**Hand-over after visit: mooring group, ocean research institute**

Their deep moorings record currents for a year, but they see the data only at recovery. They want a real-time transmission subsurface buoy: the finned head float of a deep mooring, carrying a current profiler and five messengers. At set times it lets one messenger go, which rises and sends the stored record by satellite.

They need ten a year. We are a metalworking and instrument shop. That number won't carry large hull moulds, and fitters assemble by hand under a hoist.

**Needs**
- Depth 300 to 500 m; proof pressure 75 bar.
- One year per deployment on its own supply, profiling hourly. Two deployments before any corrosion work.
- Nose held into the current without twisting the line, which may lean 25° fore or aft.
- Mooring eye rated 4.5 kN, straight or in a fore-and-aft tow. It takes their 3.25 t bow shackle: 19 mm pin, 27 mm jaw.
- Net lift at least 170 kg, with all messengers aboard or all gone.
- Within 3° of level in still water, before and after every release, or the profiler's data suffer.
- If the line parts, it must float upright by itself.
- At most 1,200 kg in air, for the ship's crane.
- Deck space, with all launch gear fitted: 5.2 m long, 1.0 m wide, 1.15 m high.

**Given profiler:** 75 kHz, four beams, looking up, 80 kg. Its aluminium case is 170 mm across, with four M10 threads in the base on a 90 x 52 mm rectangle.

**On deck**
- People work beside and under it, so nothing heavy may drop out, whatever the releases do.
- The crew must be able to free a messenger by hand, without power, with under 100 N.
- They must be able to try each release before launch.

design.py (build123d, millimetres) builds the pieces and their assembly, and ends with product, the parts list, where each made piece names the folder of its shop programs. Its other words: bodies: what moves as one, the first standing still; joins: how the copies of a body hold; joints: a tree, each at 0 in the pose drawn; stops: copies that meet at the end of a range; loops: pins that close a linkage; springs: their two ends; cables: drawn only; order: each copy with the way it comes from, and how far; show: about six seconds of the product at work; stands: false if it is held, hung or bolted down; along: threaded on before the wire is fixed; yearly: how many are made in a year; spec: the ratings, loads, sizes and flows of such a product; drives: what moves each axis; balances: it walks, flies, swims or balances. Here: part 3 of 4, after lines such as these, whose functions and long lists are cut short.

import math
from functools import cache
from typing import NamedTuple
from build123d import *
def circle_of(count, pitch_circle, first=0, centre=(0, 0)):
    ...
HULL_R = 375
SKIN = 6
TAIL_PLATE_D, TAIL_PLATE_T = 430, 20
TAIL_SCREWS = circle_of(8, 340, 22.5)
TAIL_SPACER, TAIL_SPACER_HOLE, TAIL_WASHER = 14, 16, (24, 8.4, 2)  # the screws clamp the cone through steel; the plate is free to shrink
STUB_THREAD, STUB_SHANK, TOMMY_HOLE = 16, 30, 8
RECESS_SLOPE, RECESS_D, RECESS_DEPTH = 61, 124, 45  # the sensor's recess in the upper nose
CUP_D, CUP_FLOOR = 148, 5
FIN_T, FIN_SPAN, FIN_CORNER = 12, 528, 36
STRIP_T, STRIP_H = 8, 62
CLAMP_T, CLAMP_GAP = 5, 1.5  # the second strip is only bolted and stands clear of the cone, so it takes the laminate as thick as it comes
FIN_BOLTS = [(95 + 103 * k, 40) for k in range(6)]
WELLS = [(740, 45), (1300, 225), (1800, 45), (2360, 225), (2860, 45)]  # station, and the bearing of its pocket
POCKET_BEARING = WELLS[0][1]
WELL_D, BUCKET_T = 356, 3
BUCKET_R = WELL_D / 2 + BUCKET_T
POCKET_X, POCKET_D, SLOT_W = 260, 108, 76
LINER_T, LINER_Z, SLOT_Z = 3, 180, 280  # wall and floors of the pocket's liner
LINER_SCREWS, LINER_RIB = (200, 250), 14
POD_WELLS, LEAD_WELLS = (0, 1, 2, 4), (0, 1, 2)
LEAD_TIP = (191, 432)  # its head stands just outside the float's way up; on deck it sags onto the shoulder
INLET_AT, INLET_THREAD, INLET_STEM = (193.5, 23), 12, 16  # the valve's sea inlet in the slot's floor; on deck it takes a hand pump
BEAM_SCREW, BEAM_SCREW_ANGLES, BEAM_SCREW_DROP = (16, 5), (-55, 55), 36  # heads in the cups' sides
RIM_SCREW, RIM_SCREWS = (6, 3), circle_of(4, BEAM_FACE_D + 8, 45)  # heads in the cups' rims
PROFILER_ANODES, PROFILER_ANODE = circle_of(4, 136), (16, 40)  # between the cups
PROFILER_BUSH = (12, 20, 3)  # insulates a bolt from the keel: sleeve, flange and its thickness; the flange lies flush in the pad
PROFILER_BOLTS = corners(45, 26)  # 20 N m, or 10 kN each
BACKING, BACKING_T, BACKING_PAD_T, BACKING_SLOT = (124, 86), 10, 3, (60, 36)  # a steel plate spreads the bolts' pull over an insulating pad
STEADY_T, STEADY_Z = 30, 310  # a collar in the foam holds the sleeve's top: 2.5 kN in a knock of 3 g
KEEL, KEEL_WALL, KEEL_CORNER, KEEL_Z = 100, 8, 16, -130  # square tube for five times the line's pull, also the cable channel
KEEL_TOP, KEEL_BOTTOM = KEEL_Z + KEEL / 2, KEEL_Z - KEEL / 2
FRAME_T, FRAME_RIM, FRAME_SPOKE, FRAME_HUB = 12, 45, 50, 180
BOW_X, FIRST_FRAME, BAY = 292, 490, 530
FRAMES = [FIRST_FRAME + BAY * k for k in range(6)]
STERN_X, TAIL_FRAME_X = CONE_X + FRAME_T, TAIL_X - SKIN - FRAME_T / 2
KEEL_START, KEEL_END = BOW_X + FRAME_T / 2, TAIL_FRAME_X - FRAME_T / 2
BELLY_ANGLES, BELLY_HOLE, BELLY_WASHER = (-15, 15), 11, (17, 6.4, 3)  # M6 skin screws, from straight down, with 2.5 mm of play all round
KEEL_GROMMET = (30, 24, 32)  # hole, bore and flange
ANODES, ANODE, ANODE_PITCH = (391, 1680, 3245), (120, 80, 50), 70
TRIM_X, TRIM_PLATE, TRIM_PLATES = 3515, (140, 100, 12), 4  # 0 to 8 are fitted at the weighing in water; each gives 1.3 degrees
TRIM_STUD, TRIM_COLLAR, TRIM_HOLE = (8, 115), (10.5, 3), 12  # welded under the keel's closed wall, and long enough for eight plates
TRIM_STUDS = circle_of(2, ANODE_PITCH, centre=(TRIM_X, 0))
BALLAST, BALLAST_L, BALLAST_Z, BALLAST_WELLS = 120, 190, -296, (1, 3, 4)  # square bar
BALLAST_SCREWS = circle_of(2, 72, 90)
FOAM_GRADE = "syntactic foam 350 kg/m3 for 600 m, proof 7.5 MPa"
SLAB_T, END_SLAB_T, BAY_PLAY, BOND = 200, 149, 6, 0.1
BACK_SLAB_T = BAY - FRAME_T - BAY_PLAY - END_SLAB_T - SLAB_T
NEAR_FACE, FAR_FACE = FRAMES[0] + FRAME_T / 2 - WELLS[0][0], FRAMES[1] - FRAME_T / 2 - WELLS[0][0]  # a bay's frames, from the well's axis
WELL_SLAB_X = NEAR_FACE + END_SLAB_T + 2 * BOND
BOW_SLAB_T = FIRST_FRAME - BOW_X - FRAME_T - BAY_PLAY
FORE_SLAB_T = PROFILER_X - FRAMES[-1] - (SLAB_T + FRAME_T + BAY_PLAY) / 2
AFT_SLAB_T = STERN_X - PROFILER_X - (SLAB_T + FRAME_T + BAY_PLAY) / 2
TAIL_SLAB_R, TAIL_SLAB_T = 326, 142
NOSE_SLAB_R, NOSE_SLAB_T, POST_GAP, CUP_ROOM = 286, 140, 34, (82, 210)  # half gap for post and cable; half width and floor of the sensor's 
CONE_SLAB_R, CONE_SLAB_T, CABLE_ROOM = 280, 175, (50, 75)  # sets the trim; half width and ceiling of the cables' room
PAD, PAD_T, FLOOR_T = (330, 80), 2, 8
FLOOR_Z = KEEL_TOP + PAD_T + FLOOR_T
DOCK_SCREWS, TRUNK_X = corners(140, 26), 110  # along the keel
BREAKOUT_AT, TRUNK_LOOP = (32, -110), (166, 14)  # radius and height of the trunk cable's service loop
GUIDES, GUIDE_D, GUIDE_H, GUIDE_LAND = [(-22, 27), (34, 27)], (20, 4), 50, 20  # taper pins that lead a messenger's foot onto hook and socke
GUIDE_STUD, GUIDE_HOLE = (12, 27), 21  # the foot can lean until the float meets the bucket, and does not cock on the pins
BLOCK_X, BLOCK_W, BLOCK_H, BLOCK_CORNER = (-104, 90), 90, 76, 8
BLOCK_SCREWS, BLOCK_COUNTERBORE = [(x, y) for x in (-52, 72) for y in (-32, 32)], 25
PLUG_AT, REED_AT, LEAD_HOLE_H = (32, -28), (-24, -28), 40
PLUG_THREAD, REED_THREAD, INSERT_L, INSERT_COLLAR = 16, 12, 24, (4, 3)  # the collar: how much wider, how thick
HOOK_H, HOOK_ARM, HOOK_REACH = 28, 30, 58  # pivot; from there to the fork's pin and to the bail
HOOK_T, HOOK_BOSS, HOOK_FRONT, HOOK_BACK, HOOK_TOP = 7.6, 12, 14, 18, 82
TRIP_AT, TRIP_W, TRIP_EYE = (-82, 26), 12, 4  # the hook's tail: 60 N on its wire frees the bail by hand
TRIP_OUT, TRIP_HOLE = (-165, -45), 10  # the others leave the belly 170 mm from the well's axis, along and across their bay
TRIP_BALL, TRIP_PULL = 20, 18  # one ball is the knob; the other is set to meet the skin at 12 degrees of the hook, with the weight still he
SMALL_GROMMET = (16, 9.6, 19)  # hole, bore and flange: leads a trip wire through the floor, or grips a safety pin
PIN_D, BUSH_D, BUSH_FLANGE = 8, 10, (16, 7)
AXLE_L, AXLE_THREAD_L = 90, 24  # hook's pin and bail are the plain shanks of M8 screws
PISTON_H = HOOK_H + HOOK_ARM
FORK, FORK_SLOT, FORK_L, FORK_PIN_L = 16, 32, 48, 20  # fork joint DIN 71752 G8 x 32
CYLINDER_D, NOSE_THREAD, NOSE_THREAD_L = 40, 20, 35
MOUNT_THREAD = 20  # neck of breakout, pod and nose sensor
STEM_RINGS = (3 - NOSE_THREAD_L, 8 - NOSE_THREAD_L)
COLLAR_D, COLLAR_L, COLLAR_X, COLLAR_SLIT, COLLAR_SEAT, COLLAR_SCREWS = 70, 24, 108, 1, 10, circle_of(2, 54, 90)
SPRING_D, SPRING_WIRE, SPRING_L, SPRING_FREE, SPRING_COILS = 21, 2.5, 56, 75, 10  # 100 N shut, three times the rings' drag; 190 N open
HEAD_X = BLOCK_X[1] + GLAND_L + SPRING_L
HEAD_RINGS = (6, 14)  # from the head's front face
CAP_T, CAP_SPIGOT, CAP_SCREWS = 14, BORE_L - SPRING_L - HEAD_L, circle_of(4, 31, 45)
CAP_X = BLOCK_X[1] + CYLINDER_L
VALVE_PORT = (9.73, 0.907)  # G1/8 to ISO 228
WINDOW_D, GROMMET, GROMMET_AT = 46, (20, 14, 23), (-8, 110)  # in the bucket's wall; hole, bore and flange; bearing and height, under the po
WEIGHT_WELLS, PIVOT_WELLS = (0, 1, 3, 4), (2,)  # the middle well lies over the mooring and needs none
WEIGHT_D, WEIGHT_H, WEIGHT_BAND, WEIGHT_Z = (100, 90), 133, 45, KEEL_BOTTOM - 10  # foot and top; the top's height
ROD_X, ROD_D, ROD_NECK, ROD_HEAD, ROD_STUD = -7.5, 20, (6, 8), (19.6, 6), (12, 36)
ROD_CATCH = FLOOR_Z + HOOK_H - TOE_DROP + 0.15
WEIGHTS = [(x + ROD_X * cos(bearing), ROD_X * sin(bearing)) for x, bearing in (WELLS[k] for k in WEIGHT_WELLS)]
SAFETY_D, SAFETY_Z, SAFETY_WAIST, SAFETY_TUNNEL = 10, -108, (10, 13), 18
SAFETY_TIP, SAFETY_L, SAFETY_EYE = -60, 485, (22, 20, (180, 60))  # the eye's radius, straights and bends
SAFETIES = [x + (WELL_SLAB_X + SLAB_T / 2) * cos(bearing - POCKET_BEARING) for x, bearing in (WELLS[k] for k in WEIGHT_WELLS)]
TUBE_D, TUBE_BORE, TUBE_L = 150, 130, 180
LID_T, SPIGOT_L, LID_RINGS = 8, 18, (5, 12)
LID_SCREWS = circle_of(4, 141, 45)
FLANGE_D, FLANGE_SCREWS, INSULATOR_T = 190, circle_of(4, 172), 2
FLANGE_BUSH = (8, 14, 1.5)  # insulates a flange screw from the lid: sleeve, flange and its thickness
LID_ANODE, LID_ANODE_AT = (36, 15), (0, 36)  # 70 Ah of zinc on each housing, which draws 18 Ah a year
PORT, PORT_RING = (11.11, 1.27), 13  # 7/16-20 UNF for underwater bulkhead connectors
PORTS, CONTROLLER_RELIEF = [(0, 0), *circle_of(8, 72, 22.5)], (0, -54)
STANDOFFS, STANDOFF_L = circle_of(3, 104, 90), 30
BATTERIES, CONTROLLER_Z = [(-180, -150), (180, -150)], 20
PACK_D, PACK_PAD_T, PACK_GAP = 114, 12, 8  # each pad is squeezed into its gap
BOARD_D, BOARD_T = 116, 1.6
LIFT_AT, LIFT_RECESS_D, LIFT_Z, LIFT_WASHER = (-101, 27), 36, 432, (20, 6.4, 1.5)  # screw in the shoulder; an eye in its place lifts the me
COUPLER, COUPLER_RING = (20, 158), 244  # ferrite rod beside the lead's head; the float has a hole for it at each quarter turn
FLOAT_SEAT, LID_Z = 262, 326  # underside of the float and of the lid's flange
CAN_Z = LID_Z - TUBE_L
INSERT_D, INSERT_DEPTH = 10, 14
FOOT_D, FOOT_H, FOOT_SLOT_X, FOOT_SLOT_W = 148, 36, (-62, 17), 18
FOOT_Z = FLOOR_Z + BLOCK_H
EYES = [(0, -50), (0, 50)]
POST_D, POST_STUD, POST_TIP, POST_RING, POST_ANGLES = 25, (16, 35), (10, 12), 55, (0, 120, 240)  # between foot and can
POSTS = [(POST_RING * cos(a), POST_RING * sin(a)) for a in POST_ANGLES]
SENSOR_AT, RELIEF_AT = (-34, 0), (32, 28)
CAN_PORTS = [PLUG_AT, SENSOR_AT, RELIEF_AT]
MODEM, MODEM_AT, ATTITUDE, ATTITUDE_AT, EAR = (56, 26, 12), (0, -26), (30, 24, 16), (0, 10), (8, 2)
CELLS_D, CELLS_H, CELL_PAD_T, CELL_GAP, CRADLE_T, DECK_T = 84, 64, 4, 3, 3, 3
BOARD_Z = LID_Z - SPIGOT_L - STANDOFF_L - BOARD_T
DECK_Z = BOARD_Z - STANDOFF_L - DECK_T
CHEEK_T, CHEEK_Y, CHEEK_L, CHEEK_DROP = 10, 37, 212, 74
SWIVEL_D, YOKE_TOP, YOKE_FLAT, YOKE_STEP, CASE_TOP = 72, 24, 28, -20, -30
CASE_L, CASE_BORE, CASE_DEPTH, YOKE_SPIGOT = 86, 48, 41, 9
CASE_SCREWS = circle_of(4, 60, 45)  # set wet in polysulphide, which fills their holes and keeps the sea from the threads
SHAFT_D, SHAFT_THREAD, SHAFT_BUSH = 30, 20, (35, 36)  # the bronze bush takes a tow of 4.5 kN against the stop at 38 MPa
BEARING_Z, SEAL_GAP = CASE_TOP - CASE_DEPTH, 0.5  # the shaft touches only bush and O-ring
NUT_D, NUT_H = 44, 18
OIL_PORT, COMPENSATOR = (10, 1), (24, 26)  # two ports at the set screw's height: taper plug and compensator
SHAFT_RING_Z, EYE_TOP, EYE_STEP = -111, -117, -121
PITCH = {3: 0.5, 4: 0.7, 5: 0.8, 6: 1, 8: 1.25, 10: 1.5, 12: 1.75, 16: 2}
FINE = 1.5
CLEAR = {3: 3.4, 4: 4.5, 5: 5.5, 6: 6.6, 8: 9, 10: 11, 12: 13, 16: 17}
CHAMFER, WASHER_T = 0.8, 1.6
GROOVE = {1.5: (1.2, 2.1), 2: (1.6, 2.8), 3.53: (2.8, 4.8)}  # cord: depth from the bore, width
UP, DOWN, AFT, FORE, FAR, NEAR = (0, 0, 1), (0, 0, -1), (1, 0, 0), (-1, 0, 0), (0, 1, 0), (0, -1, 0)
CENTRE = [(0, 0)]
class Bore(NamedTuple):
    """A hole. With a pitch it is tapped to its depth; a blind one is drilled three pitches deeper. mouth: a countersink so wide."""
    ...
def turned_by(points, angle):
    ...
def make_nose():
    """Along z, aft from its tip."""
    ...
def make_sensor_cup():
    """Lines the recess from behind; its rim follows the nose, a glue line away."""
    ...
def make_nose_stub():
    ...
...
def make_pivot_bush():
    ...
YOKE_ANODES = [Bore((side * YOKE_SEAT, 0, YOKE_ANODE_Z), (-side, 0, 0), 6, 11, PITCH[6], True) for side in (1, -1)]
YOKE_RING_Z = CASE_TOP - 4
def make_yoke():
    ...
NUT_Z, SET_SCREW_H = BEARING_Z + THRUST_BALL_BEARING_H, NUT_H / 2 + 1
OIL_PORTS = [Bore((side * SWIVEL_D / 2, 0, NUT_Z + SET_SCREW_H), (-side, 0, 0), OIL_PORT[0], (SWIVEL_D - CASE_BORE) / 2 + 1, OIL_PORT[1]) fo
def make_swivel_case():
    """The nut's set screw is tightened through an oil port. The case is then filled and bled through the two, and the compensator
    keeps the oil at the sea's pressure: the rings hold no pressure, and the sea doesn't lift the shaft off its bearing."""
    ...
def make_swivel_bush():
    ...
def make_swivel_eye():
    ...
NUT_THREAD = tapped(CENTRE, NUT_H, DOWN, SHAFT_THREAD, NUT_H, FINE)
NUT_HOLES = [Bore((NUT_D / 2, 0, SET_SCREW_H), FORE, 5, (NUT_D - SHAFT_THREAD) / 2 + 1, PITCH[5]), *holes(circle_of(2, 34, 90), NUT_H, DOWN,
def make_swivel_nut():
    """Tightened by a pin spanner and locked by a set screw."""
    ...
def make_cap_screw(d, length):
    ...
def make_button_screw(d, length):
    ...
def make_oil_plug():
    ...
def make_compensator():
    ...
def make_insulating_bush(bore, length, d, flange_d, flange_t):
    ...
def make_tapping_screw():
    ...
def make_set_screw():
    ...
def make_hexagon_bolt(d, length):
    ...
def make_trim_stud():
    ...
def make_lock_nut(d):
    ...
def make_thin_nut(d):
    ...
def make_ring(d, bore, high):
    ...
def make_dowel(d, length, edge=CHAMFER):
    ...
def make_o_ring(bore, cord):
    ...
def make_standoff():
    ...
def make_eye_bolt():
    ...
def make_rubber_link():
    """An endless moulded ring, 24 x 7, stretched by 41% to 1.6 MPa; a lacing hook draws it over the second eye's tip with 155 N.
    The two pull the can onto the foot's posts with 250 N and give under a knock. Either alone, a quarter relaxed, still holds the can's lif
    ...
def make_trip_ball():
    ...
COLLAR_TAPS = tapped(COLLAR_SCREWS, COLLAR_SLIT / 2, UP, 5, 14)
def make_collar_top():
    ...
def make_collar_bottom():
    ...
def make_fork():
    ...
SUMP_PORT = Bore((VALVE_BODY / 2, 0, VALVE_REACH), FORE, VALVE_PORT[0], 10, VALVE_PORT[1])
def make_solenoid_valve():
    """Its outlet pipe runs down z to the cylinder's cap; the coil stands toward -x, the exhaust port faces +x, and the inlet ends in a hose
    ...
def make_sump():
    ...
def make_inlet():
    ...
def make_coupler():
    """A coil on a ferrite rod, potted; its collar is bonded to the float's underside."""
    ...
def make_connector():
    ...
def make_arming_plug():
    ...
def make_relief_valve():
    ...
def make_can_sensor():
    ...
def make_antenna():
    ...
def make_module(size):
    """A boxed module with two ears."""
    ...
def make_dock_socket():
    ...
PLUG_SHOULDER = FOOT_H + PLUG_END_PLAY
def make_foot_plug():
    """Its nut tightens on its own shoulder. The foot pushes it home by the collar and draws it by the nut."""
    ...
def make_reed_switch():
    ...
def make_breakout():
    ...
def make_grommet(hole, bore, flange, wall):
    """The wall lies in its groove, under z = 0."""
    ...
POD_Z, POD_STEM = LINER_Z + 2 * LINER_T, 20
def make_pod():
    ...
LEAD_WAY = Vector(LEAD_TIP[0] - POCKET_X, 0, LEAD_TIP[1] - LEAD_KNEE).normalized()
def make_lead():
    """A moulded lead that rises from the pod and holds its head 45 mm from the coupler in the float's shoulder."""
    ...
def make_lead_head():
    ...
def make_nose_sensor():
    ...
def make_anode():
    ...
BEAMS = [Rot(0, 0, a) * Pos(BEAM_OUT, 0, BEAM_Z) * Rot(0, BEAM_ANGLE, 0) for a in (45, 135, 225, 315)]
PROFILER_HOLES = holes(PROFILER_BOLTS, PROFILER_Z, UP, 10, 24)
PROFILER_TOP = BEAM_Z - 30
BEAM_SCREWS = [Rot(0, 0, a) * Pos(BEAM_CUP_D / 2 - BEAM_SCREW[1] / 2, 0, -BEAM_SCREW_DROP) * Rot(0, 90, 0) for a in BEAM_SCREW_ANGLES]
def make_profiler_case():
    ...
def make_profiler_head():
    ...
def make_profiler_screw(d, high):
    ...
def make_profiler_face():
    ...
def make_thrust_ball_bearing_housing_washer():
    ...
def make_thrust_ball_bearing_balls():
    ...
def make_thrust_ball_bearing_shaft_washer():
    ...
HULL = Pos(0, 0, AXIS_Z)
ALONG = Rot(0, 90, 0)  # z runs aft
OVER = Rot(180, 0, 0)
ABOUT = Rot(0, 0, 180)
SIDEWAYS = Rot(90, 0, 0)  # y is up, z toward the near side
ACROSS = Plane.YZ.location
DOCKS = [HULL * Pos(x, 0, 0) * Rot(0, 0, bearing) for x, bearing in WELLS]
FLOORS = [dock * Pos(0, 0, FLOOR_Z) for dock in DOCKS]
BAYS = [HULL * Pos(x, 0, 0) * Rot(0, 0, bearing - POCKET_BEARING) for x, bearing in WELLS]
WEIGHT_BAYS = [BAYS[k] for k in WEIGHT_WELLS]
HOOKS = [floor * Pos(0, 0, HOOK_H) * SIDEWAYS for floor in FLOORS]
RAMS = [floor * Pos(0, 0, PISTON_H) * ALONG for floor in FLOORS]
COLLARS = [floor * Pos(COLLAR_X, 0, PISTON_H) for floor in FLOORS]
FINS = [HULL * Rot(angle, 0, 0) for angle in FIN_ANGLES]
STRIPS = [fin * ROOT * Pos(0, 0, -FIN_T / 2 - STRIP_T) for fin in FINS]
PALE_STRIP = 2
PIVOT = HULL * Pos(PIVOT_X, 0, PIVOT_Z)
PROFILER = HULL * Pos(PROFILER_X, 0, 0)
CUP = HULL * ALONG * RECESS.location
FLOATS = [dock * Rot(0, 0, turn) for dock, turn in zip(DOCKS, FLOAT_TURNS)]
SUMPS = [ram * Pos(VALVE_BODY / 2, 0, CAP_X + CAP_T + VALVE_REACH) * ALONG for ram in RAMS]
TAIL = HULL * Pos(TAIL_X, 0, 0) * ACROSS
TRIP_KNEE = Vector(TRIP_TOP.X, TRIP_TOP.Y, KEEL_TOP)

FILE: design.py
TRIP_SKIN = Vector(*TRIP_OUT, -math.sqrt((HULL_R - SKIN) ** 2 - TRIP_OUT[1] ** 2))
TRIP_WAY = (TRIP_KNEE - TRIP_SKIN).normalized()
TRIP_STOP = TRIP_SKIN + TRIP_WAY * (TRIP_PULL + math.sqrt(TRIP_BALL**2 - TRIP_HOLE**2) / 2)
TRIP_KNOB = TRIP_SKIN + Vector(DOWN) * (SKIN + TRIP_BALL / 2 + 3)

# The eight pressure housings, each by the end of its tube that takes the flange lid: five messengers, two batteries, the controller.
CANS = [dock * Pos(0, 0, LID_Z) for dock in DOCKS]
CHAMBERS = [HULL * Plane((BOW_X - FRAME_T / 2 - INSULATOR_T, y, z), FAR, FORE).location for y, z in BATTERIES]
CONTROLLER = TAIL * Pos(0, CONTROLLER_Z, INSULATOR_T - SKIN)
FLANGES = [*CANS, *CHAMBERS, CONTROLLER]
ENDS = [flange * Pos(0, 0, -TUBE_L) * OVER for flange in FLANGES]
LIDS = [place for pair in zip(FLANGES, ENDS) for place in pair]
BOARD_DROP = SPIGOT_L + STANDOFF_L + BOARD_T


def spots(places, points, z=0, turn=Location()):
    return [place * Pos(x, y, z) * turn for place in places for x, y in points]


def facing(at, along):
    """The place of a screw that is driven in along this way."""
    return Plane(at, z_dir=-Vector(along)).location


def each(piece, places):
    return [place * piece for place in places]


def station(x):
    return HULL * Pos(x, 0, 0) * ACROSS


def halves(x, thickness):
    """Far and near half of a slab that starts at x."""
    return [station(x), HULL * Pos(x + thickness, 0, 0) * ABOUT * ACROSS]


def in_bay(u, turn=Location(), wells=range(len(WELLS))):
    return [BAYS[k] * Pos(u, 0, 0) * turn * ACROSS for k in wells]


LID_PORTS = [*[CENTRE, flipped(CAN_PORTS)] * len(CANS), *[CENTRE, CENTRE] * len(CHAMBERS), CENTRE, [*PORTS, CONTROLLER_RELIEF]]
LID_ANODES = spots(ENDS[:5], CENTRE, LID_T) + spots(FLANGES[5:], [LID_ANODE_AT], LID_T)
SWIVEL_ANODES = [PIVOT * facing(bore.at, bore.along) for bore in YOKE_ANODES]
TRIM_STACK = [HULL * Pos(TRIM_X, 0, KEEL_BOTTOM - k * TRIM_PLATE[2]) * OVER for k in range(TRIM_PLATES)]
TRIM_Z = KEEL_BOTTOM - TRIM_PLATES * TRIM_PLATE[2]
BALLASTS = spots(in_bay(FAR_FACE, ABOUT, BALLAST_WELLS), [(0, BALLAST_Z)])
WELL_SLAB_END = WELL_SLAB_X + SLAB_T
FORE_SLAB_X, TAIL_SLAB_X = (x + FRAME_T / 2 + BOND for x in (FRAMES[-1], STERN_X))
SLABS = {
    "Nose slab": (make_nose_slab, halves(BOW_X - FRAME_T / 2 - BOND - NOSE_SLAB_T, NOSE_SLAB_T)),
    "Bow slab": (make_bow_slab, halves(KEEL_START + BOND, BOW_SLAB_T)),
    "End slab right": (make_end_slab_right, in_bay(WELL_SLAB_X - BOND, ABOUT)),
    "End slab left": (make_end_slab_left, in_bay(WELL_SLAB_X - BOND)),
    "Back slab": (make_back_slab, in_bay(FAR_FACE - BOND - BACK_SLAB_T, ABOUT)),
    "Pocket slab": (make_pocket_slab, in_bay(FAR_FACE - BOND - BACK_SLAB_T)),
    "Well slab": (make_well_slab, in_bay(WELL_SLAB_X, wells=WEIGHT_WELLS) + in_bay(WELL_SLAB_END, ABOUT, WEIGHT_WELLS)),
    "Pivot slab": (make_pivot_slab, in_bay(WELL_SLAB_X, wells=PIVOT_WELLS) + in_bay(WELL_SLAB_END, ABOUT, PIVOT_WELLS)),
    "Fore slab": (make_fore_slab, halves(FORE_SLAB_X, FORE_SLAB_T)),
    "Aft slab": (make_aft_slab, halves(STERN_X - FRAME_T / 2 - BOND - AFT_SLAB_T, AFT_SLAB_T)),
    "Profiler slab": (make_profiler_slab, halves(FORE_SLAB_X + FORE_SLAB_T + BOND, SLAB_T)),
    "Tail slab": (make_tail_slab, halves(TAIL_SLAB_X, TAIL_SLAB_T)),
    "Cone slab": (make_cone_slab, halves(TAIL_SLAB_X + TAIL_SLAB_T + BOND, CONE_SLAB_T)),
}


def slabs(name):
    make, places = SLABS[name]
    return each(make(), places)


if __name__ == "__main__":
    strip, onion = make_fin_strip(), make_float()
    assembly = Compound(children=[
        # frame
        HULL * Pos(0, 0, KEEL_Z) * make_keel(),  # Keel-1
        station(BOW_X) * make_bow_frame(),  # Bow frame-1
        *each(make_ring_frame(), map(station, FRAMES)),  # Ring frame
        station(STERN_X) * make_stern_frame(),  # Stern frame-1
        station(TAIL_FRAME_X) * make_tail_frame(),  # Tail frame-1
        station(SKIN) * make_nose_post(),  # Nose post-1
        *each(make_cheek(), [PIVOT * Pos(0, y, 0) * SIDEWAYS for y in (-CHEEK_Y, CHEEK_Y + CHEEK_T)]),  # Cheek
        *each(make_stop_bar(), spots([PIVOT * SIDEWAYS], STOPS)),  # Stop bar
        *each(make_anode(), spots([HULL], [(x, 0) for x in ANODES], KEEL_BOTTOM, OVER)),  # Anode
        *each(make_cap_screw(8, 60), spots([HULL * Pos(x, 0, 0) for x in ANODES], circle_of(2, ANODE_PITCH), KEEL_BOTTOM - ANODE[2], OVER)),  # Anode screw
        *each(make_trim_plate(), TRIM_STACK),  # Trim plate
        *each(make_trim_stud(), spots([HULL], TRIM_STUDS, KEEL_BOTTOM)),  # Trim stud
        *each(make_ring(*TAIL_WASHER), spots([HULL], TRIM_STUDS, TRIM_Z, OVER)),  # Trim washer
        *each(make_lock_nut(8), spots([HULL], TRIM_STUDS, TRIM_Z - TAIL_WASHER[2], OVER)),  # Trim nut
        *each(make_ballast(), BALLASTS),  # Ballast
        *each(make_cap_screw(12, 35), spots(BALLASTS, BALLAST_SCREWS, -FRAME_T, OVER)),  # Ballast screw
        *each(make_grommet(*KEEL_GROMMET, KEEL_WALL), spots([HULL], KEEL_OUTLETS, KEEL_TOP) + spots([PROFILER], CENTRE, KEEL_BOTTOM, OVER)),  # Keel grommet
        *each(make_rod_sleeve(), spots(WEIGHT_BAYS, turned_by([(ROD_X, 0)], POCKET_BEARING), KEEL_BOTTOM)),  # Rod sleeve
        *each(make_grommet(*SMALL_GROMMET, KEEL_WALL), spots([HULL], [(x, -KEEL / 2) for x in SAFETIES], SAFETY_Z, SIDEWAYS)),  # Pin grommet
        # buoyancy
        *slabs("Nose slab"),  # Nose slab
        *slabs("Bow slab"),  # Bow slab
        *slabs("End slab right"),  # End slab right
        *slabs("End slab left"),  # End slab left
        *slabs("Back slab"),  # Back slab
        *slabs("Well slab"),  # Well slab
        *slabs("Pivot slab"),  # Pivot slab
        *slabs("Pocket slab"),  # Pocket slab
        *slabs("Fore slab"),  # Fore slab
        *slabs("Profiler slab"),  # Profiler slab
        *slabs("Aft slab"),  # Aft slab
        *slabs("Tail slab"),  # Tail slab
        *slabs("Cone slab"),  # Cone slab
        # skin and fins
        HULL * make_barrel(),  # Barrel-1
        *each(make_ring(*BELLY_WASHER), [HULL * facing(*screw) for screw in BELLY_SCREWS]),  # Belly washer
        *each(make_button_screw(6, 20), [HULL * facing(*screw) * Pos(0, 0, BELLY_WASHER[2]) for screw in BELLY_SCREWS]),  # Belly screw
        *each(make_button_screw(5, 6), [HULL * facing(*screw) for screw in LANYARD_SCREWS]),  # Lanyard screw
        HULL * ALONG * make_nose(),  # Nose-1
        HULL * ABOUT * ALONG * make_nose_stub(),  # Nose stub-1
        CUP * make_sensor_cup(),  # Sensor cup-1
        CUP * Pos(0, 0, -RECESS_DEPTH) * make_nose_sensor(),  # Nose sensor-1
        CUP * Pos(0, 0, -RECESS_DEPTH - CUP_FLOOR) * OVER * make_thin_nut(MOUNT_THREAD),  # Sensor nut-1
        TAIL * OVER * make_tail_cone(),  # Tail cone-1
        TAIL * make_tail_plate(),  # Tail plate-1
        *each(make_tail_spacer(), spots([TAIL], TAIL_SCREWS)),  # Tail spacer
        *each(make_ring(*TAIL_WASHER), spots([TAIL], TAIL_SCREWS, TAIL_PLATE_T)),  # Tail washer
        *each(make_cap_screw(8, 40), spots([TAIL], TAIL_SCREWS, TAIL_PLATE_T + TAIL_WASHER[2])),  # Tail screw
        *each(make_fin(), FINS),  # Fin
        *each(strip, STRIPS[:PALE_STRIP] + STRIPS[PALE_STRIP + 1:]),  # Fin strip
        STRIPS[PALE_STRIP] * strip,  # Pale fin strip-1
        *each(make_fin_clamp(), spots([fin * ROOT for fin in FINS], CENTRE, FIN_T / 2)),  # Fin clamp
        *each(make_hexagon_bolt(10, 40), spots([fin * ROOT for fin in FINS], FIN_BOLTS, FIN_T / 2 + CLAMP_T)),  # Fin bolt
        *each(make_lock_nut(10), spots([fin * ROOT for fin in FINS], FIN_BOLTS, -FIN_T / 2 - STRIP_T, OVER)),  # Fin nut
        # profiler
        PROFILER * Pos(0, 0, KEEL_TOP) * make_profiler_socket(),  # Profiler socket-1
        PROFILER * Pos(0, 0, PROFILER_Z) * make_profiler_sleeve(),  # Profiler sleeve-1
        PROFILER * Pos(0, 0, STEADY_Z) * make_profiler_collar(),  # Profiler collar-1
        PROFILER * make_profiler_case(),  # Profiler case-1
        PROFILER * make_profiler_head(),  # Profiler head-1
        *each(make_profiler_face(), [PROFILER * beam for beam in BEAMS]),  # Profiler face
        *each(make_profiler_screw(*BEAM_SCREW), [PROFILER * beam * screw for beam in BEAMS for screw in BEAM_SCREWS]),  # Profiler screw
        *each(make_profiler_screw(*RIM_SCREW), spots([PROFILER * beam for beam in BEAMS], RIM_SCREWS, -RIM_SCREW[1] / 2)),  # Rim screw
        *each(make_dowel(*PROFILER_ANODE), spots([PROFILER], PROFILER_ANODES, PROFILER_TOP)),  # Profiler anode
        *each(make_insulating_bush(10, KEEL - 0.5, *PROFILER_BUSH), spots([PROFILER], PROFILER_BOLTS, KEEL_BOTTOM, OVER)),  # Profiler bush
        PROFILER * Pos(0, 0, KEEL_BOTTOM - BACKING_PAD_T) * make_profiler_pad(),  # Profiler pad-1
        PROFILER * Pos(0, 0, BACKING_Z) * make_profiler_plate(),  # Profiler plate-1
        *each(make_cap_screw(10, 150), spots([PROFILER], PROFILER_BOLTS, BACKING_Z, OVER)),  # Profiler bolt
        # mooring
        PIVOT * make_yoke(),  # Yoke-1
        *each(make_pivot_bush(), [PIVOT * turn * SIDEWAYS * Pos(0, 0, YOKE_FLAT) for turn in (Location(), ABOUT)]),  # Pivot bush
        PIVOT * ABOUT * SIDEWAYS * Pos(0, 0, CHEEKS_W / 2) * make_pivot_pin(),  # Pivot pin-1
        PIVOT * SIDEWAYS * Pos(0, 0, CHEEKS_W / 2) * make_ring(37, 13, 3),  # Pivot washer-1
        PIVOT * SIDEWAYS * Pos(0, 0, CHEEKS_W / 2 + 3) * make_lock_nut(12),  # Pivot nut-1
        PIVOT * Pos(0, 0, YOKE_RING_Z) * make_o_ring(45, 2),  # Yoke ring-1
        PIVOT * make_swivel_case(),  # Swivel case-1
        PIVOT * Pos(0, 0, BEARING_Z) * make_swivel_bush(),  # Swivel bush-1
        PIVOT * Pos(0, 0, BEARING_Z) * make_thrust_ball_bearing_housing_washer(),  # Housing washer-1
        PIVOT * Pos(0, 0, BEARING_Z) * make_thrust_ball_bearing_balls(),  # Bearing balls-1
        PIVOT * Pos(0, 0, BEARING_Z) * make_thrust_ball_bearing_shaft_washer(),  # Shaft washer-1
        PIVOT * make_swivel_eye(),  # Swivel eye-1
        PIVOT * Pos(0, 0, SHAFT_RING_Z) * make_o_ring(27, 2),  # Shaft ring-1
        PIVOT * Pos(0, 0, NUT_Z) * make_swivel_nut(),  # Swivel nut-1
        PIVOT * Pos(0, 0, NUT_Z) * facing(*NUT_HOLES[0][:2]) * make_set_screw(),  # Set screw-1
        PIVOT * facing(*OIL_PORTS[0][:2]) * make_oil_plug(),  # Oil plug-1
        PIVOT * facing(*OIL_PORTS[1][:2]) * make_compensator(),  # Compensator-1
        *each(make_cap_screw(6, 100), spots([PIVOT], CASE_SCREWS, CASE_TOP - CASE_L, OVER)),  # Case screw
        *each(make_ring(LID_ANODE[0], CLEAR[6], LID_ANODE[1]), SWIVEL_ANODES),  # Swivel anode
        *each(make_cap_screw(6, 25), spots(SWIVEL_ANODES, CENTRE, LID_ANODE[1])),  # Swivel anode screw
        # docks
        *each(make_dock_pad(), spots(BAYS, CENTRE, KEEL_TOP)),  # Dock pad
        *each(make_dock_floor(), FLOORS),  # Dock floor
        *each(make_cap_screw(6, 20), spots(BAYS, DOCK_SCREWS, FLOOR_Z)),  # Dock screw
        *each(make_bucket(), DOCKS),  # Bucket
        *each(make_grommet(*GROMMET, BUCKET_T), [floor * Rot(0, 0, GROMMET_AT[0]) * Pos(BUCKET_R, 0, GROMMET_AT[1]) * ALONG for floor in FLOORS]),  # Grommet
        *each(make_pocket_liner(), DOCKS),  # Pocket liner
        *each(make_tapping_screw(), [dock * facing((WELL_D / 2 - 0.05, 0, z), AFT) for dock in DOCKS for z in LINER_SCREWS]),  # Liner screw
        *each(make_inlet(), spots(DOCKS, [INLET_AT], SLOT_Z)),  # Inlet
        *each(make_thin_nut(INLET_THREAD), spots(DOCKS, [INLET_AT], SLOT_Z - LINER_T, OVER)),  # Inlet nut
        *each(make_pod(), [DOCKS[k] * Pos(POCKET_X, 0, POD_Z) for k in POD_WELLS]),  # Pod
        *each(make_thin_nut(MOUNT_THREAD), [DOCKS[k] * Pos(POCKET_X, 0, LINER_Z) * OVER for k in POD_WELLS]),  # Pod nut
        *each(make_lead(), [DOCKS[k] for k in LEAD_WELLS]),  # Lead
        *each(make_lead_head(), [DOCKS[k] * facing((LEAD_TIP[0], 0, LEAD_TIP[1]), -LEAD_WAY) for k in LEAD_WELLS]),  # Lead head
        *each(make_breakout(), spots(FLOORS, [BREAKOUT_AT])),  # Breakout
        *each(make_grommet(*SMALL_GROMMET, FLOOR_T), spots(FLOORS, [(TRIP_AT[0], 0)])),  # Trip grommet
        # releases
        *each(make_hook_block(), FLOORS),  # Hook block
        *each(make_ring(12, 6.4, WASHER_T), spots(FLOORS, BLOCK_SCREWS, BLOCK_H - BLOCK_COUNTERBORE)),  # Block washer
        *each(make_cap_screw(6, 60), spots(FLOORS, BLOCK_SCREWS, BLOCK_H - BLOCK_COUNTERBORE + WASHER_T)),  # Block screw
        *each(make_dock_socket(), spots(FLOORS, [PLUG_AT], BLOCK_H - INSERT_SEAT)),  # Dock socket
        *each(make_reed_switch(), spots(FLOORS, [REED_AT], BLOCK_H - INSERT_SEAT)),  # Reed switch
        *each(make_guide_pin(), spots(FLOORS, GUIDES, BLOCK_H)),  # Guide pin
        *each(make_hook(), HOOKS),  # Hook
        *each(make_hook_bush(), [hook * turn * Pos(0, 0, HOOK_T / 2) for hook in HOOKS for turn in (Location(), OVER)]),  # Hook bush
        *each(make_cap_screw(PIN_D, AXLE_L), spots(HOOKS, CENTRE, AXLE_L / 2)),  # Hook pin
        *each(make_fork(), spots(FLOORS, CENTRE, PISTON_H)),  # Fork
        *each(make_dowel(PIN_D, FORK_PIN_L), spots(HOOKS, [(0, HOOK_ARM)], -FORK_PIN_L / 2)),  # Fork pin
        *each(make_cylinder(), spots(RAMS, CENTRE, BLOCK_X[1])),  # Cylinder
        *each(make_piston(), spots(RAMS, CENTRE, HEAD_X)),  # Piston
        *each(make_o_ring(19, 2), [ram * Pos(0, 0, z) for ram in RAMS for z in [HEAD_X + h for h in HEAD_RINGS]]),  # Piston ring
        *each(make_o_ring(9.5, 1.5), [ram * Pos(0, 0, BLOCK_X[1] + z) for ram in RAMS for z in STEM_RINGS]),  # Stem ring
        *each(make_collar_top(), COLLARS),  # Collar anode top
        *each(make_collar_bottom(), spots(COLLARS, CENTRE, turn=OVER)),  # Collar anode bottom
        *each(make_cap_screw(5, 20), spots(COLLARS, COLLAR_SCREWS, COLLAR_SEAT)),  # Collar screw
        *each(make_piston_spring(), spots(RAMS, CENTRE, HEAD_X - SPRING_L)),  # Piston spring
        *each(make_cylinder_cap(), spots(RAMS, CENTRE, CAP_X)),  # Cylinder cap
        *each(make_o_ring(19, 2), spots(RAMS, CENTRE, CAP_X - CAP_SPIGOT / 2)),  # Cap ring
        *each(make_cap_screw(4, 20), spots(RAMS, CAP_SCREWS, CAP_X + CAP_T)),  # Cap screw
        *each(make_solenoid_valve(), spots(RAMS, CENTRE, CAP_X + CAP_T)),  # Solenoid valve
        *each(make_o_ring(PORT_RING, 1.5), spots(RAMS, CENTRE, CAP_X + CAP_T + GROOVE[1.5][0] / 2)),  # Valve ring
        *each(make_sump(), SUMPS),  # Sump
        *each(make_o_ring(PORT_RING, 1.5), spots(SUMPS, CENTRE, GROOVE[1.5][0] / 2)),  # Sump ring
        *each(make_weight_rod(), spots([HULL], WEIGHTS, ROD_CATCH)),  # Weight rod
        *each(make_drop_weight(), spots([HULL], WEIGHTS, WEIGHT_Z - WEIGHT_H)),  # Drop weight
        *each(make_lock_nut(ROD_STUD[0]), spots([HULL], WEIGHTS, WEIGHT_Z - WEIGHT_H, OVER)),  # Weight nut
        *each(make_safety_pin(), spots([HULL], [(x, SAFETY_TIP) for x in SAFETIES], SAFETY_Z)),  # Safety pin
        *each(make_trip_ball(), [bay * facing(TRIP_STOP, TRIP_WAY) for bay in WEIGHT_BAYS]),  # Trip stop
        *each(make_trip_ball(), [bay * Pos(TRIP_KNOB) for bay in WEIGHT_BAYS]),  # Trip knob
        # pressure housings
        *each(make_housing_tube(), spots(FLANGES, CENTRE, -TUBE_L)),  # Housing tube
        *each(make_flange_lid(), FLANGES),  # Flange lid
        *each(make_can_bottom(), ENDS[:5]),  # Can bottom
        *each(make_blind_lid(), ENDS[5:7]),  # Blind lid
        ENDS[7] * make_connector_lid(),  # Connector lid-1
        *each(make_o_ring(126, 3.53), [place * Pos(0, 0, -z) for place in LIDS for z in LID_RINGS]),  # Lid ring
        *each(make_o_ring(PORT_RING, 1.5), [spot for place, points in zip(LIDS, LID_PORTS) for spot in spots([place], points, LID_T + GROOVE[1.5][0] / 2)]),  # Port ring

        *each(make_cap_screw(4, 16), spots(LIDS, LID_SCREWS, LID_T)),  # Lid screw
        *each(make_insulator(), spots(FLANGES[5:], CENTRE, -INSULATOR_T)),  # Insulator
        *each(make_insulating_bush(6, LID_T - 0.5, *FLANGE_BUSH), spots(CANS, FLANGE_SCREWS, 0, OVER) + spots(FLANGES[5:], FLANGE_SCREWS, LID_T)),  # Flange bush
        *each(make_cap_screw(6, 20), spots(FLANGES[5:], FLANGE_SCREWS, LID_T + FLANGE_BUSH[2])),  # Flange screw
        *each(make_ring(LID_ANODE[0], CLEAR[6], LID_ANODE[1]), LID_ANODES),  # Lid anode
        *each(make_cap_screw(6, 25), spots(LID_ANODES, CENTRE, LID_ANODE[1])),  # Lid anode screw
        *each(make_connector(), spots(ENDS[:5], flipped([PLUG_AT]), LID_T) + spots(CHAMBERS, CENTRE, LID_T) + spots(ENDS[7:], PORTS, LID_T)),  # Connector
        *each(make_standoff(), spots([*CANS, ENDS[7]], STANDOFFS, -SPIGOT_L, OVER) + spots(CANS, STANDOFFS, -BOARD_DROP, OVER)),  # Standoff
        *each(make_dowel(PACK_D, PACK_L, 2), spots(CHAMBERS, CENTRE, -SPIGOT_L - PACK_GAP - PACK_L)),  # Main pack
        *each(make_pack_filler(), spots(CHAMBERS, CENTRE, -SPIGOT_L - PACK_PAD_T - FILLER_L)),  # Pack filler
        *each(make_pack_pad(), [place * Pos(0, 0, -SPIGOT_L - PACK_PAD_T) for place in LIDS[10:14]]),  # Pack pad
        *each(make_relief_valve(), spots(ENDS[:5], flipped([RELIEF_AT]), LID_T) + spots(ENDS[5:7], CENTRE, LID_T) + spots(ENDS[7:], [CONTROLLER_RELIEF], LID_T)),  # Relief valve
        ENDS[7] * Pos(0, 0, -BOARD_DROP) * make_controller_board(),  # Controller board-1
        *each(make_cap_screw(3, 6), spots(ENDS[7:], STANDOFFS, -BOARD_DROP, OVER)),  # Board screw
        CONTROLLER * Pos(0, 0, LID_T) * make_arming_plug(),  # Arming plug-1
        # messengers
        *each(onion, FLOATS[:4]),  # Blue float
        FLOATS[4] * onion,  # Orange float-1
        *each(make_ring(INSERT_D + 0.1, 6, INSERT_DEPTH), spots(CANS, FLANGE_SCREWS, LID_T) + spots(FLOATS, [LIFT_AT], LIFT_Z, OVER)),  # Float insert
        *each(make_cap_screw(6, 20), spots(CANS, FLANGE_SCREWS, -FLANGE_BUSH[2], OVER)),  # Float screw
        *each(make_ring(*LIFT_WASHER), spots(FLOATS, [LIFT_AT], LIFT_Z)),  # Shoulder washer
        *each(make_cap_screw(6, 12), spots(FLOATS, [LIFT_AT], LIFT_Z + LIFT_WASHER[2])),  # Lifting screw
        *each(make_coupler(), spots(DOCKS, [(COUPLER_RING / 2, 0)], FLOAT_SEAT)),  # Coupler
        *each(make_antenna(), spots(CANS, CENTRE, LID_T)),  # Antenna
        *each(make_module(MODEM), spots(CANS, [MODEM_AT], -SPIGOT_L, OVER)),  # Modem
        *each(make_cap_screw(3, 8), spots(CANS, ears(MODEM, MODEM_AT), -SPIGOT_L - EAR[1], OVER)),  # Modem screw
        *each(make_messenger_board(), spots(DOCKS, CENTRE, BOARD_Z)),  # Messenger board
        *each(make_battery_deck(), spots(DOCKS, CENTRE, DECK_Z)),  # Battery deck
        *each(make_grommet(*DECK_GROMMET, DECK_T), spots(DOCKS, [CELL_LEAD_AT], DECK_Z + DECK_T)),  # Deck grommet
        *each(make_module(ATTITUDE), spots(DOCKS, [ATTITUDE_AT], DECK_Z + DECK_T)),  # Attitude sensor
        *each(make_cap_screw(3, 5), spots(DOCKS, ears(ATTITUDE, ATTITUDE_AT), DECK_Z + DECK_T + EAR[1])),  # Attitude screw
        *each(make_dowel(CELLS_D, CELLS_H, 2), spots(DOCKS, CENTRE, DECK_Z - CRADLE_DEPTH)),  # Messenger pack
        *each(make_cell_pad(), spots(DOCKS, CENTRE, DECK_Z - CELL_PAD_T)),  # Cell pad
        *each(make_battery_cradle(), spots(DOCKS, CENTRE, DECK_Z)),  # Battery cradle
        *each(make_cap_screw(3, 12), spots(DOCKS, STANDOFFS, DECK_Z - CRADLE_T, OVER)),  # Cradle screw
        *each(make_can_sensor(), spots(ENDS[:5], flipped([SENSOR_AT]), LID_T)),  # Can sensor
        *each(make_eye_bolt(), spots(DOCKS, EYES, CAN_Z - LID_T, OVER) + spots(DOCKS, EYES, FOOT_Z + FOOT_H)),  # Eye bolt
        *each(make_rubber_link(), spots(DOCKS, EYES)),  # Rubber link
        *each(make_foot(), spots(DOCKS, CENTRE, FOOT_Z)),  # Foot
        *each(make_foot_post(), spots(DOCKS, POSTS, FOOT_Z + FOOT_H)),  # Foot post
        *each(make_cap_screw(PIN_D, AXLE_L), spots(HOOKS, [(0, HOOK_REACH)], AXLE_L / 2)),  # Bail
        *each(make_dowel(10, 5, 0.2), spots(DOCKS, [REED_AT], FOOT_Z)),  # Magnet
        *each(make_foot_plug(), spots(DOCKS, [PLUG_AT], FOOT_Z)),  # Foot plug
        *each(make_thin_nut(PLUG_THREAD), spots(DOCKS, [PLUG_AT], FOOT_Z + PLUG_SHOULDER)),  # Plug nut
    ])


# ================================================================ the product
STAINLESS, SHEET, BAR, ACETAL = "stainless steel 316", "aluminium 5052-H32", "aluminium 6061-T6", "acetal (POM)"
SALMON, HARD_COAT, BRIGHT, FOAM_LOOK = "#d9757d paint", "grey anodised aluminium", "stainless steel", "#e8d9a0 plastic"
EPOXY = "light grey paint"
NUMBERS = range(1, len(WELLS) + 1)


def at(place, x=0, y=0, z=0):
    return [round(v, 3) for v in (place * Pos(x, y, z)).position]


def way(place, direction):
    return [round(v, 6) for v in (place * Pos(*direction)).position - place.position]


def copies(name, count=1, group=1):
    """The names of the group-th run of so many copies."""
    return [f"{name}-{(group - 1) * count + k + 1}" for k in range(count)]


def thread(d, pitch, z0, z1, male=True):
    return {"male": male, "d": d, "pitch": pitch, "from": [0, 0, z0], "to": [0, 0, z1]}


def female(bores):
    return [{"male": False, "d": b.d, "pitch": b.pitch, "from": list(b.at), "to": list(Vector(b.at) + Vector(b.along) * b.depth)} for b in bores if b.pitch]


def made(name, material, finish, folder=None, **more):
    return {name: {"folder": folder or name.lower().replace(" ", "_"), "material": material, "finish": finish, **more}}


def unit(name, sold_as, material, finish, grams, *threads, **more):
    return {name: {"bought": sold_as, "material": material, "finish": finish, "grams": grams, **({"threads": list(threads)} if threads else {}), **more}}


def standard(material, finish, **sizes):
    return {name.replace("_", " "): {"bought": size, "material": material, "finish": finish} for name, size in sizes.items()}


PORT_STUD = thread(*PORT, 0, -20)
PROFILER_UNIT = "75 kHz four-beam Doppler current profiler, 12 to 48 V, 1500 m"
LEAD_UNIT = "inductive coupler head, range 100 mm, on a moulded neoprene lead with a wet-mate plug"
BEARING_UNIT = "thrust ball bearing 51106, 30 x 47 x 11"
SMALL_GROMMET_UNIT = "polyurethane grommet 9.6 x 16 x 19, for an 8 mm wall"
BALL_UNIT = "ball stop 20 mm with clamping screw, for 2 mm wire rope, stainless A4"

PIECES = {
    **made("Keel", STAINLESS, EPOXY), **made("Bow frame", STAINLESS, EPOXY), **made("Ring frame", STAINLESS, EPOXY),
    **made("Stern frame", STAINLESS, EPOXY), **made("Tail frame", STAINLESS, EPOXY), **made("Cheek", STAINLESS, EPOXY),
    **made("Nose post", STAINLESS, EPOXY, threads=female(NOSE_POST_HOLES)), **made("Stop bar", STAINLESS, EPOXY),
    **made("Trim plate", "mild steel S235", "black paint"), **made("Ballast", "mild steel S235", "black paint"),
    **made("Rod sleeve", "PVC", "dark grey plastic"), **made("Tail spacer", STAINLESS, BRIGHT),
    **{name: entry for kind in SLABS for name, entry in made(kind, "foam", FOAM_LOOK, grade=FOAM_GRADE).items()},
    **made("Barrel", SHEET, SALMON), **made("Nose", SHEET, SALMON), **made("Tail cone", SHEET, SALMON),
    **made("Nose stub", STAINLESS, SALMON, threads=[thread(STUB_THREAD, PITCH[STUB_THREAD], -4, -STUB_SHANK)]),
    **made("Sensor cup", "PA12", "#7a5558 paint"), **made("Tail plate", "HDPE", "#2c3630 plastic"),
    **made("Fin", "phenolic laminate", "#56838e plastic"),
    **made("Fin strip", SHEET, "#f8682c paint"), **made("Pale fin strip", SHEET, "white paint", "fin_strip"), **made("Fin clamp", SHEET, "#f8682c paint"),
    **made("Profiler socket", "PVC", "dark grey plastic"), **made("Profiler sleeve", "PVC", "dark grey plastic"), **made("Profiler collar", "PVC", "dark grey plastic"),
    **made("Profiler plate", STAINLESS, EPOXY), **made("Profiler pad", ACETAL, "white plastic"),
    **made("Yoke", STAINLESS, BRIGHT), **made("Pivot bush", ACETAL, "white plastic"), **made("Pivot pin", STAINLESS, BRIGHT),
    **made("Swivel case", STAINLESS, BRIGHT), **made("Swivel bush", "phosphor bronze", "bronze"),
    **made("Swivel eye", STAINLESS, BRIGHT, threads=[thread(SHAFT_THREAD, FINE, NUT_Z + 3, NUT_Z + NUT_H + 1)]),
    **made("Swivel nut", STAINLESS, BRIGHT, threads=female(NUT_THREAD + NUT_HOLES)),
    **made("Dock pad", ACETAL, "black plastic"), **made("Dock floor", SHEET, SALMON),
    **made("Bucket", SHEET, SALMON), **made("Pocket liner", "PA12", "#b9565c paint"),
    **made("Hook block", ACETAL, "black plastic", threads=female(BLOCK_TOP_HOLES + BLOCK_SIDE_HOLES)),
    **made("Guide pin", STAINLESS, BRIGHT, threads=[thread(GUIDE_STUD[0], PITCH[GUIDE_STUD[0]], -2.6, -GUIDE_STUD[1])]),
    **made("Hook", "titanium grade 2", "titanium"), **made("Hook bush", ACETAL, "white plastic"),
    **made("Cylinder", STAINLESS, BRIGHT, threads=[thread(NOSE_THREAD, FINE, -3, -NOSE_THREAD_L), *female(CYLINDER_HOLES)]),
    **made("Piston", "phosphor bronze", "bronze"), **made("Cylinder cap", STAINLESS, BRIGHT),
    **made("Piston spring", "stainless steel 304", BRIGHT),
    **made("Weight rod", STAINLESS, BRIGHT, threads=[thread(ROD_STUD[0], PITCH[ROD_STUD[0]], -ROD_L - 2.6, ROD_END)]),
    **made("Drop weight", "mild steel S235", "black paint"), **made("Safety pin", STAINLESS, BRIGHT),
    **made("Housing tube", BAR, HARD_COAT), **made("Flange lid", BAR, HARD_COAT), **made("Can bottom", BAR, HARD_COAT),
    **made("Blind lid", BAR, HARD_COAT), **made("Connector lid", BAR, HARD_COAT),
    **made("Insulator", ACETAL, "white plastic"), **made("Pack pad", "foam", "dark grey foam"), **made("Pack filler", "foam", "dark grey foam"),
    **made("Controller board", "FR4", "green"), **made("Messenger board", "FR4", "green"),
    **made("Blue float", "foam", "#72c4f7 plastic", "float", grade=FOAM_GRADE), **made("Orange float", "foam", "#ff6a1c plastic", "float", grade=FOAM_GRADE),
    **made("Battery deck", SHEET, "aluminium"), **made("Cell pad", "foam", "dark grey foam"), **made("Battery cradle", "PA12", "white plastic"),
    **made("Foot", ACETAL, "white plastic", threads=female(FOOT_TOP_HOLES + FOOT_OTHER_HOLES)),
    **made("Foot post", ACETAL, "white plastic", threads=[thread(POST_STUD[0], PITCH[POST_STUD[0]], -3, -POST_STUD[1])]),
    **standard(
        STAINLESS, BRIGHT, Anode_screw="ISO4762 M8x60", Trim_nut="ISO7040 M8", Ballast_screw="ISO4762 M12x35", Tail_screw="ISO4762 M8x40", Belly_screw="ISO7380 M6x20", Lanyard_screw="ISO7380 M5x6",
        Fin_bolt="ISO4017 M10x40", Fin_nut="ISO7040 M10", Profiler_bolt="ISO4762 M10x150", Block_washer="ISO7089 M6", Pivot_nut="ISO7040 M12",
        Set_screw="ISO4026 M5x12", Case_screw="ISO4762 M6x100", Dock_screw="ISO4762 M6x20", Liner_screw="TAPPING 4.2x16",
        Block_screw="ISO4762 M6x60", Hook_pin="ISO4762 M8x90", Bail="ISO4762 M8x90", Fork_pin="ISO2338 8x20", Cap_screw="ISO4762 M4x20", Lid_screw="ISO4762 M4x16",
        Flange_screw="ISO4762 M6x20", Float_screw="ISO4762 M6x20", Board_screw="ISO4762 M3x6", Modem_screw="ISO4762 M3x8",
        Attitude_screw="ISO4762 M3x5", Cradle_screw="ISO4762 M3x12", Sensor_nut="ISO4035 M20x1.5", Pod_nut="ISO4035 M20x1.5",
        Inlet_nut="ISO4035 M12x1.5", Weight_nut="ISO7040 M12", Lid_anode_screw="ISO4762 M6x25", Lifting_screw="ISO4762 M6x12",
        Collar_screw="ISO4762 M5x20", Swivel_anode_screw="ISO4762 M6x25", Plug_nut="ISO4035 M16x1.5"),
    **standard(
        "rubber NBR", "black rubber", Lid_ring="ORING 126x3.53", Piston_ring="ORING 19x2", Cap_ring="ORING 19x2", Stem_ring="ORING 9.5x1.5",
        Port_ring="ORING 13x1.5", Valve_ring="ORING 13x1.5", Sump_ring="ORING 13x1.5", Yoke_ring="ORING 45x2", Shaft_ring="ORING 27x2"),
    "Magnet": {"bought": "MAGNET 10x5", "finish": "black plastic"},
    **unit("Pivot washer", "large washer ISO 7093, 13 x 37 x 3, stainless A4", STAINLESS, BRIGHT, 22),
    **unit("Tail washer", "large washer ISO 7093, 8.4 x 24 x 2, stainless A4", STAINLESS, BRIGHT, 6.3),
    **unit("Trim washer", "large washer ISO 7093, 8.4 x 24 x 2, stainless A4", STAINLESS, BRIGHT, 6.3),
    **unit("Trim stud", "drawn-arc weld stud M8 x 115, fully threaded, stainless A4", STAINLESS, BRIGHT, 38, thread(8, PITCH[8], -TRIM_COLLAR[1], -TRIM_STUD[1])),
    **unit("Belly washer", "heavy washer DIN 7349, 6.4 x 17 x 3, stainless A4", STAINLESS, BRIGHT, 4.6),
    **unit("Shoulder washer", "penny washer 6.4 x 20 x 1.5, stainless A4", STAINLESS, BRIGHT, 3.4),
    **unit("Flange bush", "insulating shoulder washer for M6, glass-filled", "PBT-GF30", "black plastic", 0.5),
    **unit("Profiler bush", "flange insulating sleeve with collar for M10, glass-filled", "PBT-GF30", "black plastic", 5.5),
    **unit("Anode", "bolt-on zinc anode 120 x 80 x 50 with cast-in steel sleeves", "zinc", "zinc", 3250),
    **unit("Lid anode", "zinc button anode 36 x 15 with a cast-in steel sleeve", "zinc", "zinc", 105),
    **unit("Swivel anode", "zinc button anode 36 x 15 with a cast-in steel sleeve", "zinc", "zinc", 105),
    **unit("Collar anode top", "zinc collar anode for a 40 mm shaft, 70 x 24, plain half", "zinc", "zinc", 200),
    **unit("Collar anode bottom", "zinc collar anode for a 40 mm shaft, 70 x 24, half with cast-in nuts", "zinc", "zinc", 210, *female(COLLAR_TAPS)),
    **unit("Oil plug", "taper screw plug DIN906 M10x1, stainless A4, hexagon socket 5", STAINLESS, BRIGHT, 4, thread(*OIL_PORT, 0, -8)),
    **unit("Compensator", "oil compensator, 5 mL bladder in a vented guard, M10 x 1 taper", STAINLESS, BRIGHT, 45, thread(*OIL_PORT, 0, -8)),
    **unit("Nose sensor", "pressure and temperature sensor, 100 bar, 9 to 18 V, RS-485", "titanium grade 2", "#e4e2d8 paint", 650, thread(MOUNT_THREAD, FINE, 0, -POD_STEM)),
    **unit("Profiler case", PROFILER_UNIT, BAR, "#1c2230 paint", 36000, *female([b._replace(pitch=PITCH[10]) for b in PROFILER_HOLES])),
    **unit("Profiler head", PROFILER_UNIT, BAR, "#2a5cc4 paint", 42800),
    **unit("Profiler face", PROFILER_UNIT, "polyurethane", "#e8421e plastic", 300),
    **unit("Profiler screw", PROFILER_UNIT, STAINLESS, BRIGHT, 7),
    **unit("Rim screw", PROFILER_UNIT, STAINLESS, BRIGHT, 0.6),
    **unit("Profiler anode", PROFILER_UNIT, "zinc", "zinc", 57),
    **unit("Housing washer", BEARING_UNIT, "bearing steel 100Cr6", "ground steel", 25.5),
    **unit("Bearing balls", BEARING_UNIT, "bearing steel 100Cr6 balls in a pressed steel cage", "bright steel", 17.2),
    **unit("Shaft washer", BEARING_UNIT, "bearing steel 100Cr6", "ground steel", 26.2),
    **unit("Grommet", "rubber grommet 14 x 20 x 23, for a 3 mm wall", "rubber EPDM", "black rubber", 2),
    **unit("Keel grommet", "rubber grommet 24 x 30 x 32, for an 8 mm wall", "rubber EPDM", "black rubber", 4),
    **unit("Deck grommet", "rubber grommet 6 x 12 x 14, for a 3 mm wall", "rubber EPDM", "black rubber", 1),
    **unit("Pin grommet", SMALL_GROMMET_UNIT, "TPU", "black rubber", 2),
    **unit("Trip grommet", SMALL_GROMMET_UNIT, "TPU", "black rubber", 2),
    **unit("Trip stop", BALL_UNIT, STAINLESS, BRIGHT, 32),
    **unit("Trip knob", BALL_UNIT, STAINLESS, BRIGHT, 32),
    **unit("Pod", "inductive modem in a pressure pod, 9 to 18 V 0.5 W when awake, with capped test port", "titanium grade 2", "#cfd8b8 paint", 1100, thread(MOUNT_THREAD, FINE, 0, -POD_STEM)),
    **unit("Lead", LEAD_UNIT, "rubber CR", "black rubber", 60),
    **unit("Lead head", LEAD_UNIT, "rubber CR", "#c8ccd0 rubber", 15),
    **unit("Coupler", "potted inductive coupler on a ferrite rod, 100 bar, with moulded lead", "polyurethane", "black plastic", 100),
    **unit("Breakout", "moulded four-way underwater junction connector, M20 x 1.5 neck, 3 A", "polyurethane", "black plastic", 90, thread(MOUNT_THREAD, FINE, 0, -FLOOR_T)),
    **unit("Dock socket", "pull-apart underwater socket, pressure-balanced and self-sealing, coaxial with 4 ring contacts, 3 A, M16 x 1.5", "polyurethane", "black plastic", 12, thread(PLUG_THREAD, FINE, 0, INSERT_SEAT - INSERT_L)),
    **unit("Foot plug", "pull-apart underwater plug for float mounting, parts at 20 N, coaxial with 4 ring contacts, 3 A, M16 x 1.5", "polyurethane", "black plastic", 22, thread(PLUG_THREAD, FINE, PLUG_SHOULDER, PLUG_SHOULDER + 10)),
    **unit("Reed switch", "potted reed sensor M12 x 1.5, 30 V 0.1 A, 100 bar", STAINLESS, BRIGHT, 14, thread(REED_THREAD, FINE, 0, INSERT_SEAT - INSERT_L)),
    **unit("Fork", "fork head DIN 71752 G8 x 32, stainless A4", STAINLESS, BRIGHT, 54, *female([Bore((FORK_L, 0, 0), FORE, 8, FORK_L - FORK_SLOT, PITCH[8])])),
    **unit("Solenoid valve", "subsea solenoid valve 3/2, inlet shut and outlet vented at rest, G1/8, 100 bar, 12 to 15 V 12 W", STAINLESS, "#c9c36a paint", 720, thread(*VALVE_PORT, 0, -8), *female([SUMP_PORT])),
    **unit("Sump", "stainless catch bottle 100 mL, 100 bar, G1/8", STAINLESS, BRIGHT, 380, thread(*VALVE_PORT, 0, -8)),
    **unit("Inlet", "bulkhead test coupling with strainer cap and 6 mm hose, 100 bar, M12 x 1.5", STAINLESS, BRIGHT, 80, thread(INLET_THREAD, FINE, 0, -INLET_STEM)),
    **unit("Connector", "underwater bulkhead connector with mated plug, 8 pins, 5 A, 7/16-20 UNF", STAINLESS, "black plastic", 45, PORT_STUD),
    **unit("Arming plug", "underwater bulkhead connector with shorting plug, 8 pins, 5 A, 7/16-20 UNF", STAINLESS, "red plastic", 45, PORT_STUD),
    **unit("Relief valve", "pressure relief valve 0.7 bar, 7/16-20 UNF", "titanium grade 2", "titanium", 20, PORT_STUD),
    **unit("Can sensor", "pressure and temperature sensor, 100 bar, 3.3 V, I2C, 7/16-20 UNF", "titanium grade 2", "titanium", 35, PORT_STUD),
    **unit("Antenna", "pressure-proof satellite and positioning antenna, 7/16-20 UNF", "polyurethane", "#d9731e plastic", 170, PORT_STUD),
    **unit("Modem", "satellite modem 2.4 kbit/s with positioning receiver, 5 V 1 W", BAR, "#a83020 paint", 35),
    **unit("Attitude sensor", "attitude and heading sensor, 3.3 V 0.03 W", BAR, "red paint", 20),
    **unit("Standoff", "brass circuit-board pillar M3, 30 long, with a stud at one end", "brass C360", "brass", 6.5, thread(3, PITCH[3], 0, -6), thread(3, PITCH[3], STANDOFF_L - 8, STANDOFF_L, False)),
    **unit("Main pack", "primary lithium thionyl chloride battery pack, 16 spiral D cells, 14.4 V 52 Ah 7 A, with fuse, diodes and thermistor protection", "PVC", "#b87040 plastic", 1900),
    **unit("Messenger pack", "primary lithium thionyl chloride battery pack, 4 spiral D cells, 14.4 V 13 Ah 1.8 A, with fuse, diodes and thermistor protection", "PVC", "#b45ab8 plastic", 440),
    **unit("Float insert", "bonded threaded insert M6 x 14, knurled, stainless A4", STAINLESS, BRIGHT, 5.5, thread(6, PITCH[6], 0, INSERT_DEPTH, False)),
    **unit("Eye bolt", "open eye bolt M6 with collar, 30 kg, stainless A4", STAINLESS, BRIGHT, 18, thread(6, PITCH[6], 0, -13)),
    **unit("Rubber link", "endless moulded rubber ring 24 x 7, EPDM 70 Shore A", "rubber EPDM", "black rubber", 4.5, flexible=True),
}

HULL_PIECES = [("Ring frame", len(FRAMES)), ("Bow frame", 1), ("Stern frame", 1), ("Tail frame", 1), ("Cheek", 2)]
STRIP_NAMES = copies("Fin strip", len(STRIPS) - 1)
STRIP_NAMES.insert(PALE_STRIP, "Pale fin strip-1")


def float_of(n):
    return f"Blue float-{n}" if n < len(WELLS) else "Orange float-1"


def lifting_insert(n):
    return f"Float insert-{len(FLANGE_SCREWS) * len(WELLS) + n}"


def eye_bolts(n, lower):
    return copies("Eye bolt", 2, n + len(WELLS) * lower)


def messenger(n):
    single = ["Housing tube", "Flange lid", "Can bottom", "Connector", "Antenna", "Modem", "Messenger board", "Battery deck", "Deck grommet", "Attitude sensor",
              "Messenger pack", "Cell pad", "Battery cradle", "Can sensor", "Relief valve", "Foot", "Bail", "Magnet", "Foot plug", "Plug nut",
              "Lid anode", "Lid anode screw", "Coupler", "Shoulder washer", "Lifting screw"]
    several = {"Lid ring": 4, "Port ring": 4, "Foot post": 3, "Lid screw": 8, "Standoff": 3, "Float insert": 4, "Float screw": 4, "Flange bush": 4, "Modem screw": 2, "Attitude screw": 2, "Cradle screw": 3, "Rubber link": 2}
    return [float_of(n), lifting_insert(n), *(f"{name}-{n}" for name in single), *(c for name, count in several.items() for c in copies(name, count, n)),
            *copies("Standoff", 3, n + len(WELLS) + 1), *eye_bolts(n, False), *eye_bolts(n, True)]


@cache
def slab_copies():
    """Each half slab with the side that it lies on, and the stations of its two faces."""
    found = []
    for name, (make, places) in SLABS.items():
        box = make().bounding_box()
        for k, place in enumerate(places):
            fore, aft = sorted(at(place, z=z)[0] for z in (box.min.Z, box.max.Z))
            found.append((f"{name}-{k + 1}", round(way(place, AFT)[1]), fore, aft))
    return found


def slab_joins():
    """Each slab is bonded to what lies a glue line away from it."""
    plates = [("Bow frame-1", BOW_X), *zip(copies("Ring frame", len(FRAMES)), FRAMES), ("Stern frame-1", STERN_X)]
    for side in (1, -1):
        row = sorted([*((x - FRAME_T / 2, x + FRAME_T / 2, name) for name, x in plates), *((fore, aft, name) for name, on, fore, aft in slab_copies() if on == side)])
        yield from ([b, a, "glue"] for (_, end, a), (start, _, b) in zip(row, row[1:]) if start - end < 2 * BOND)
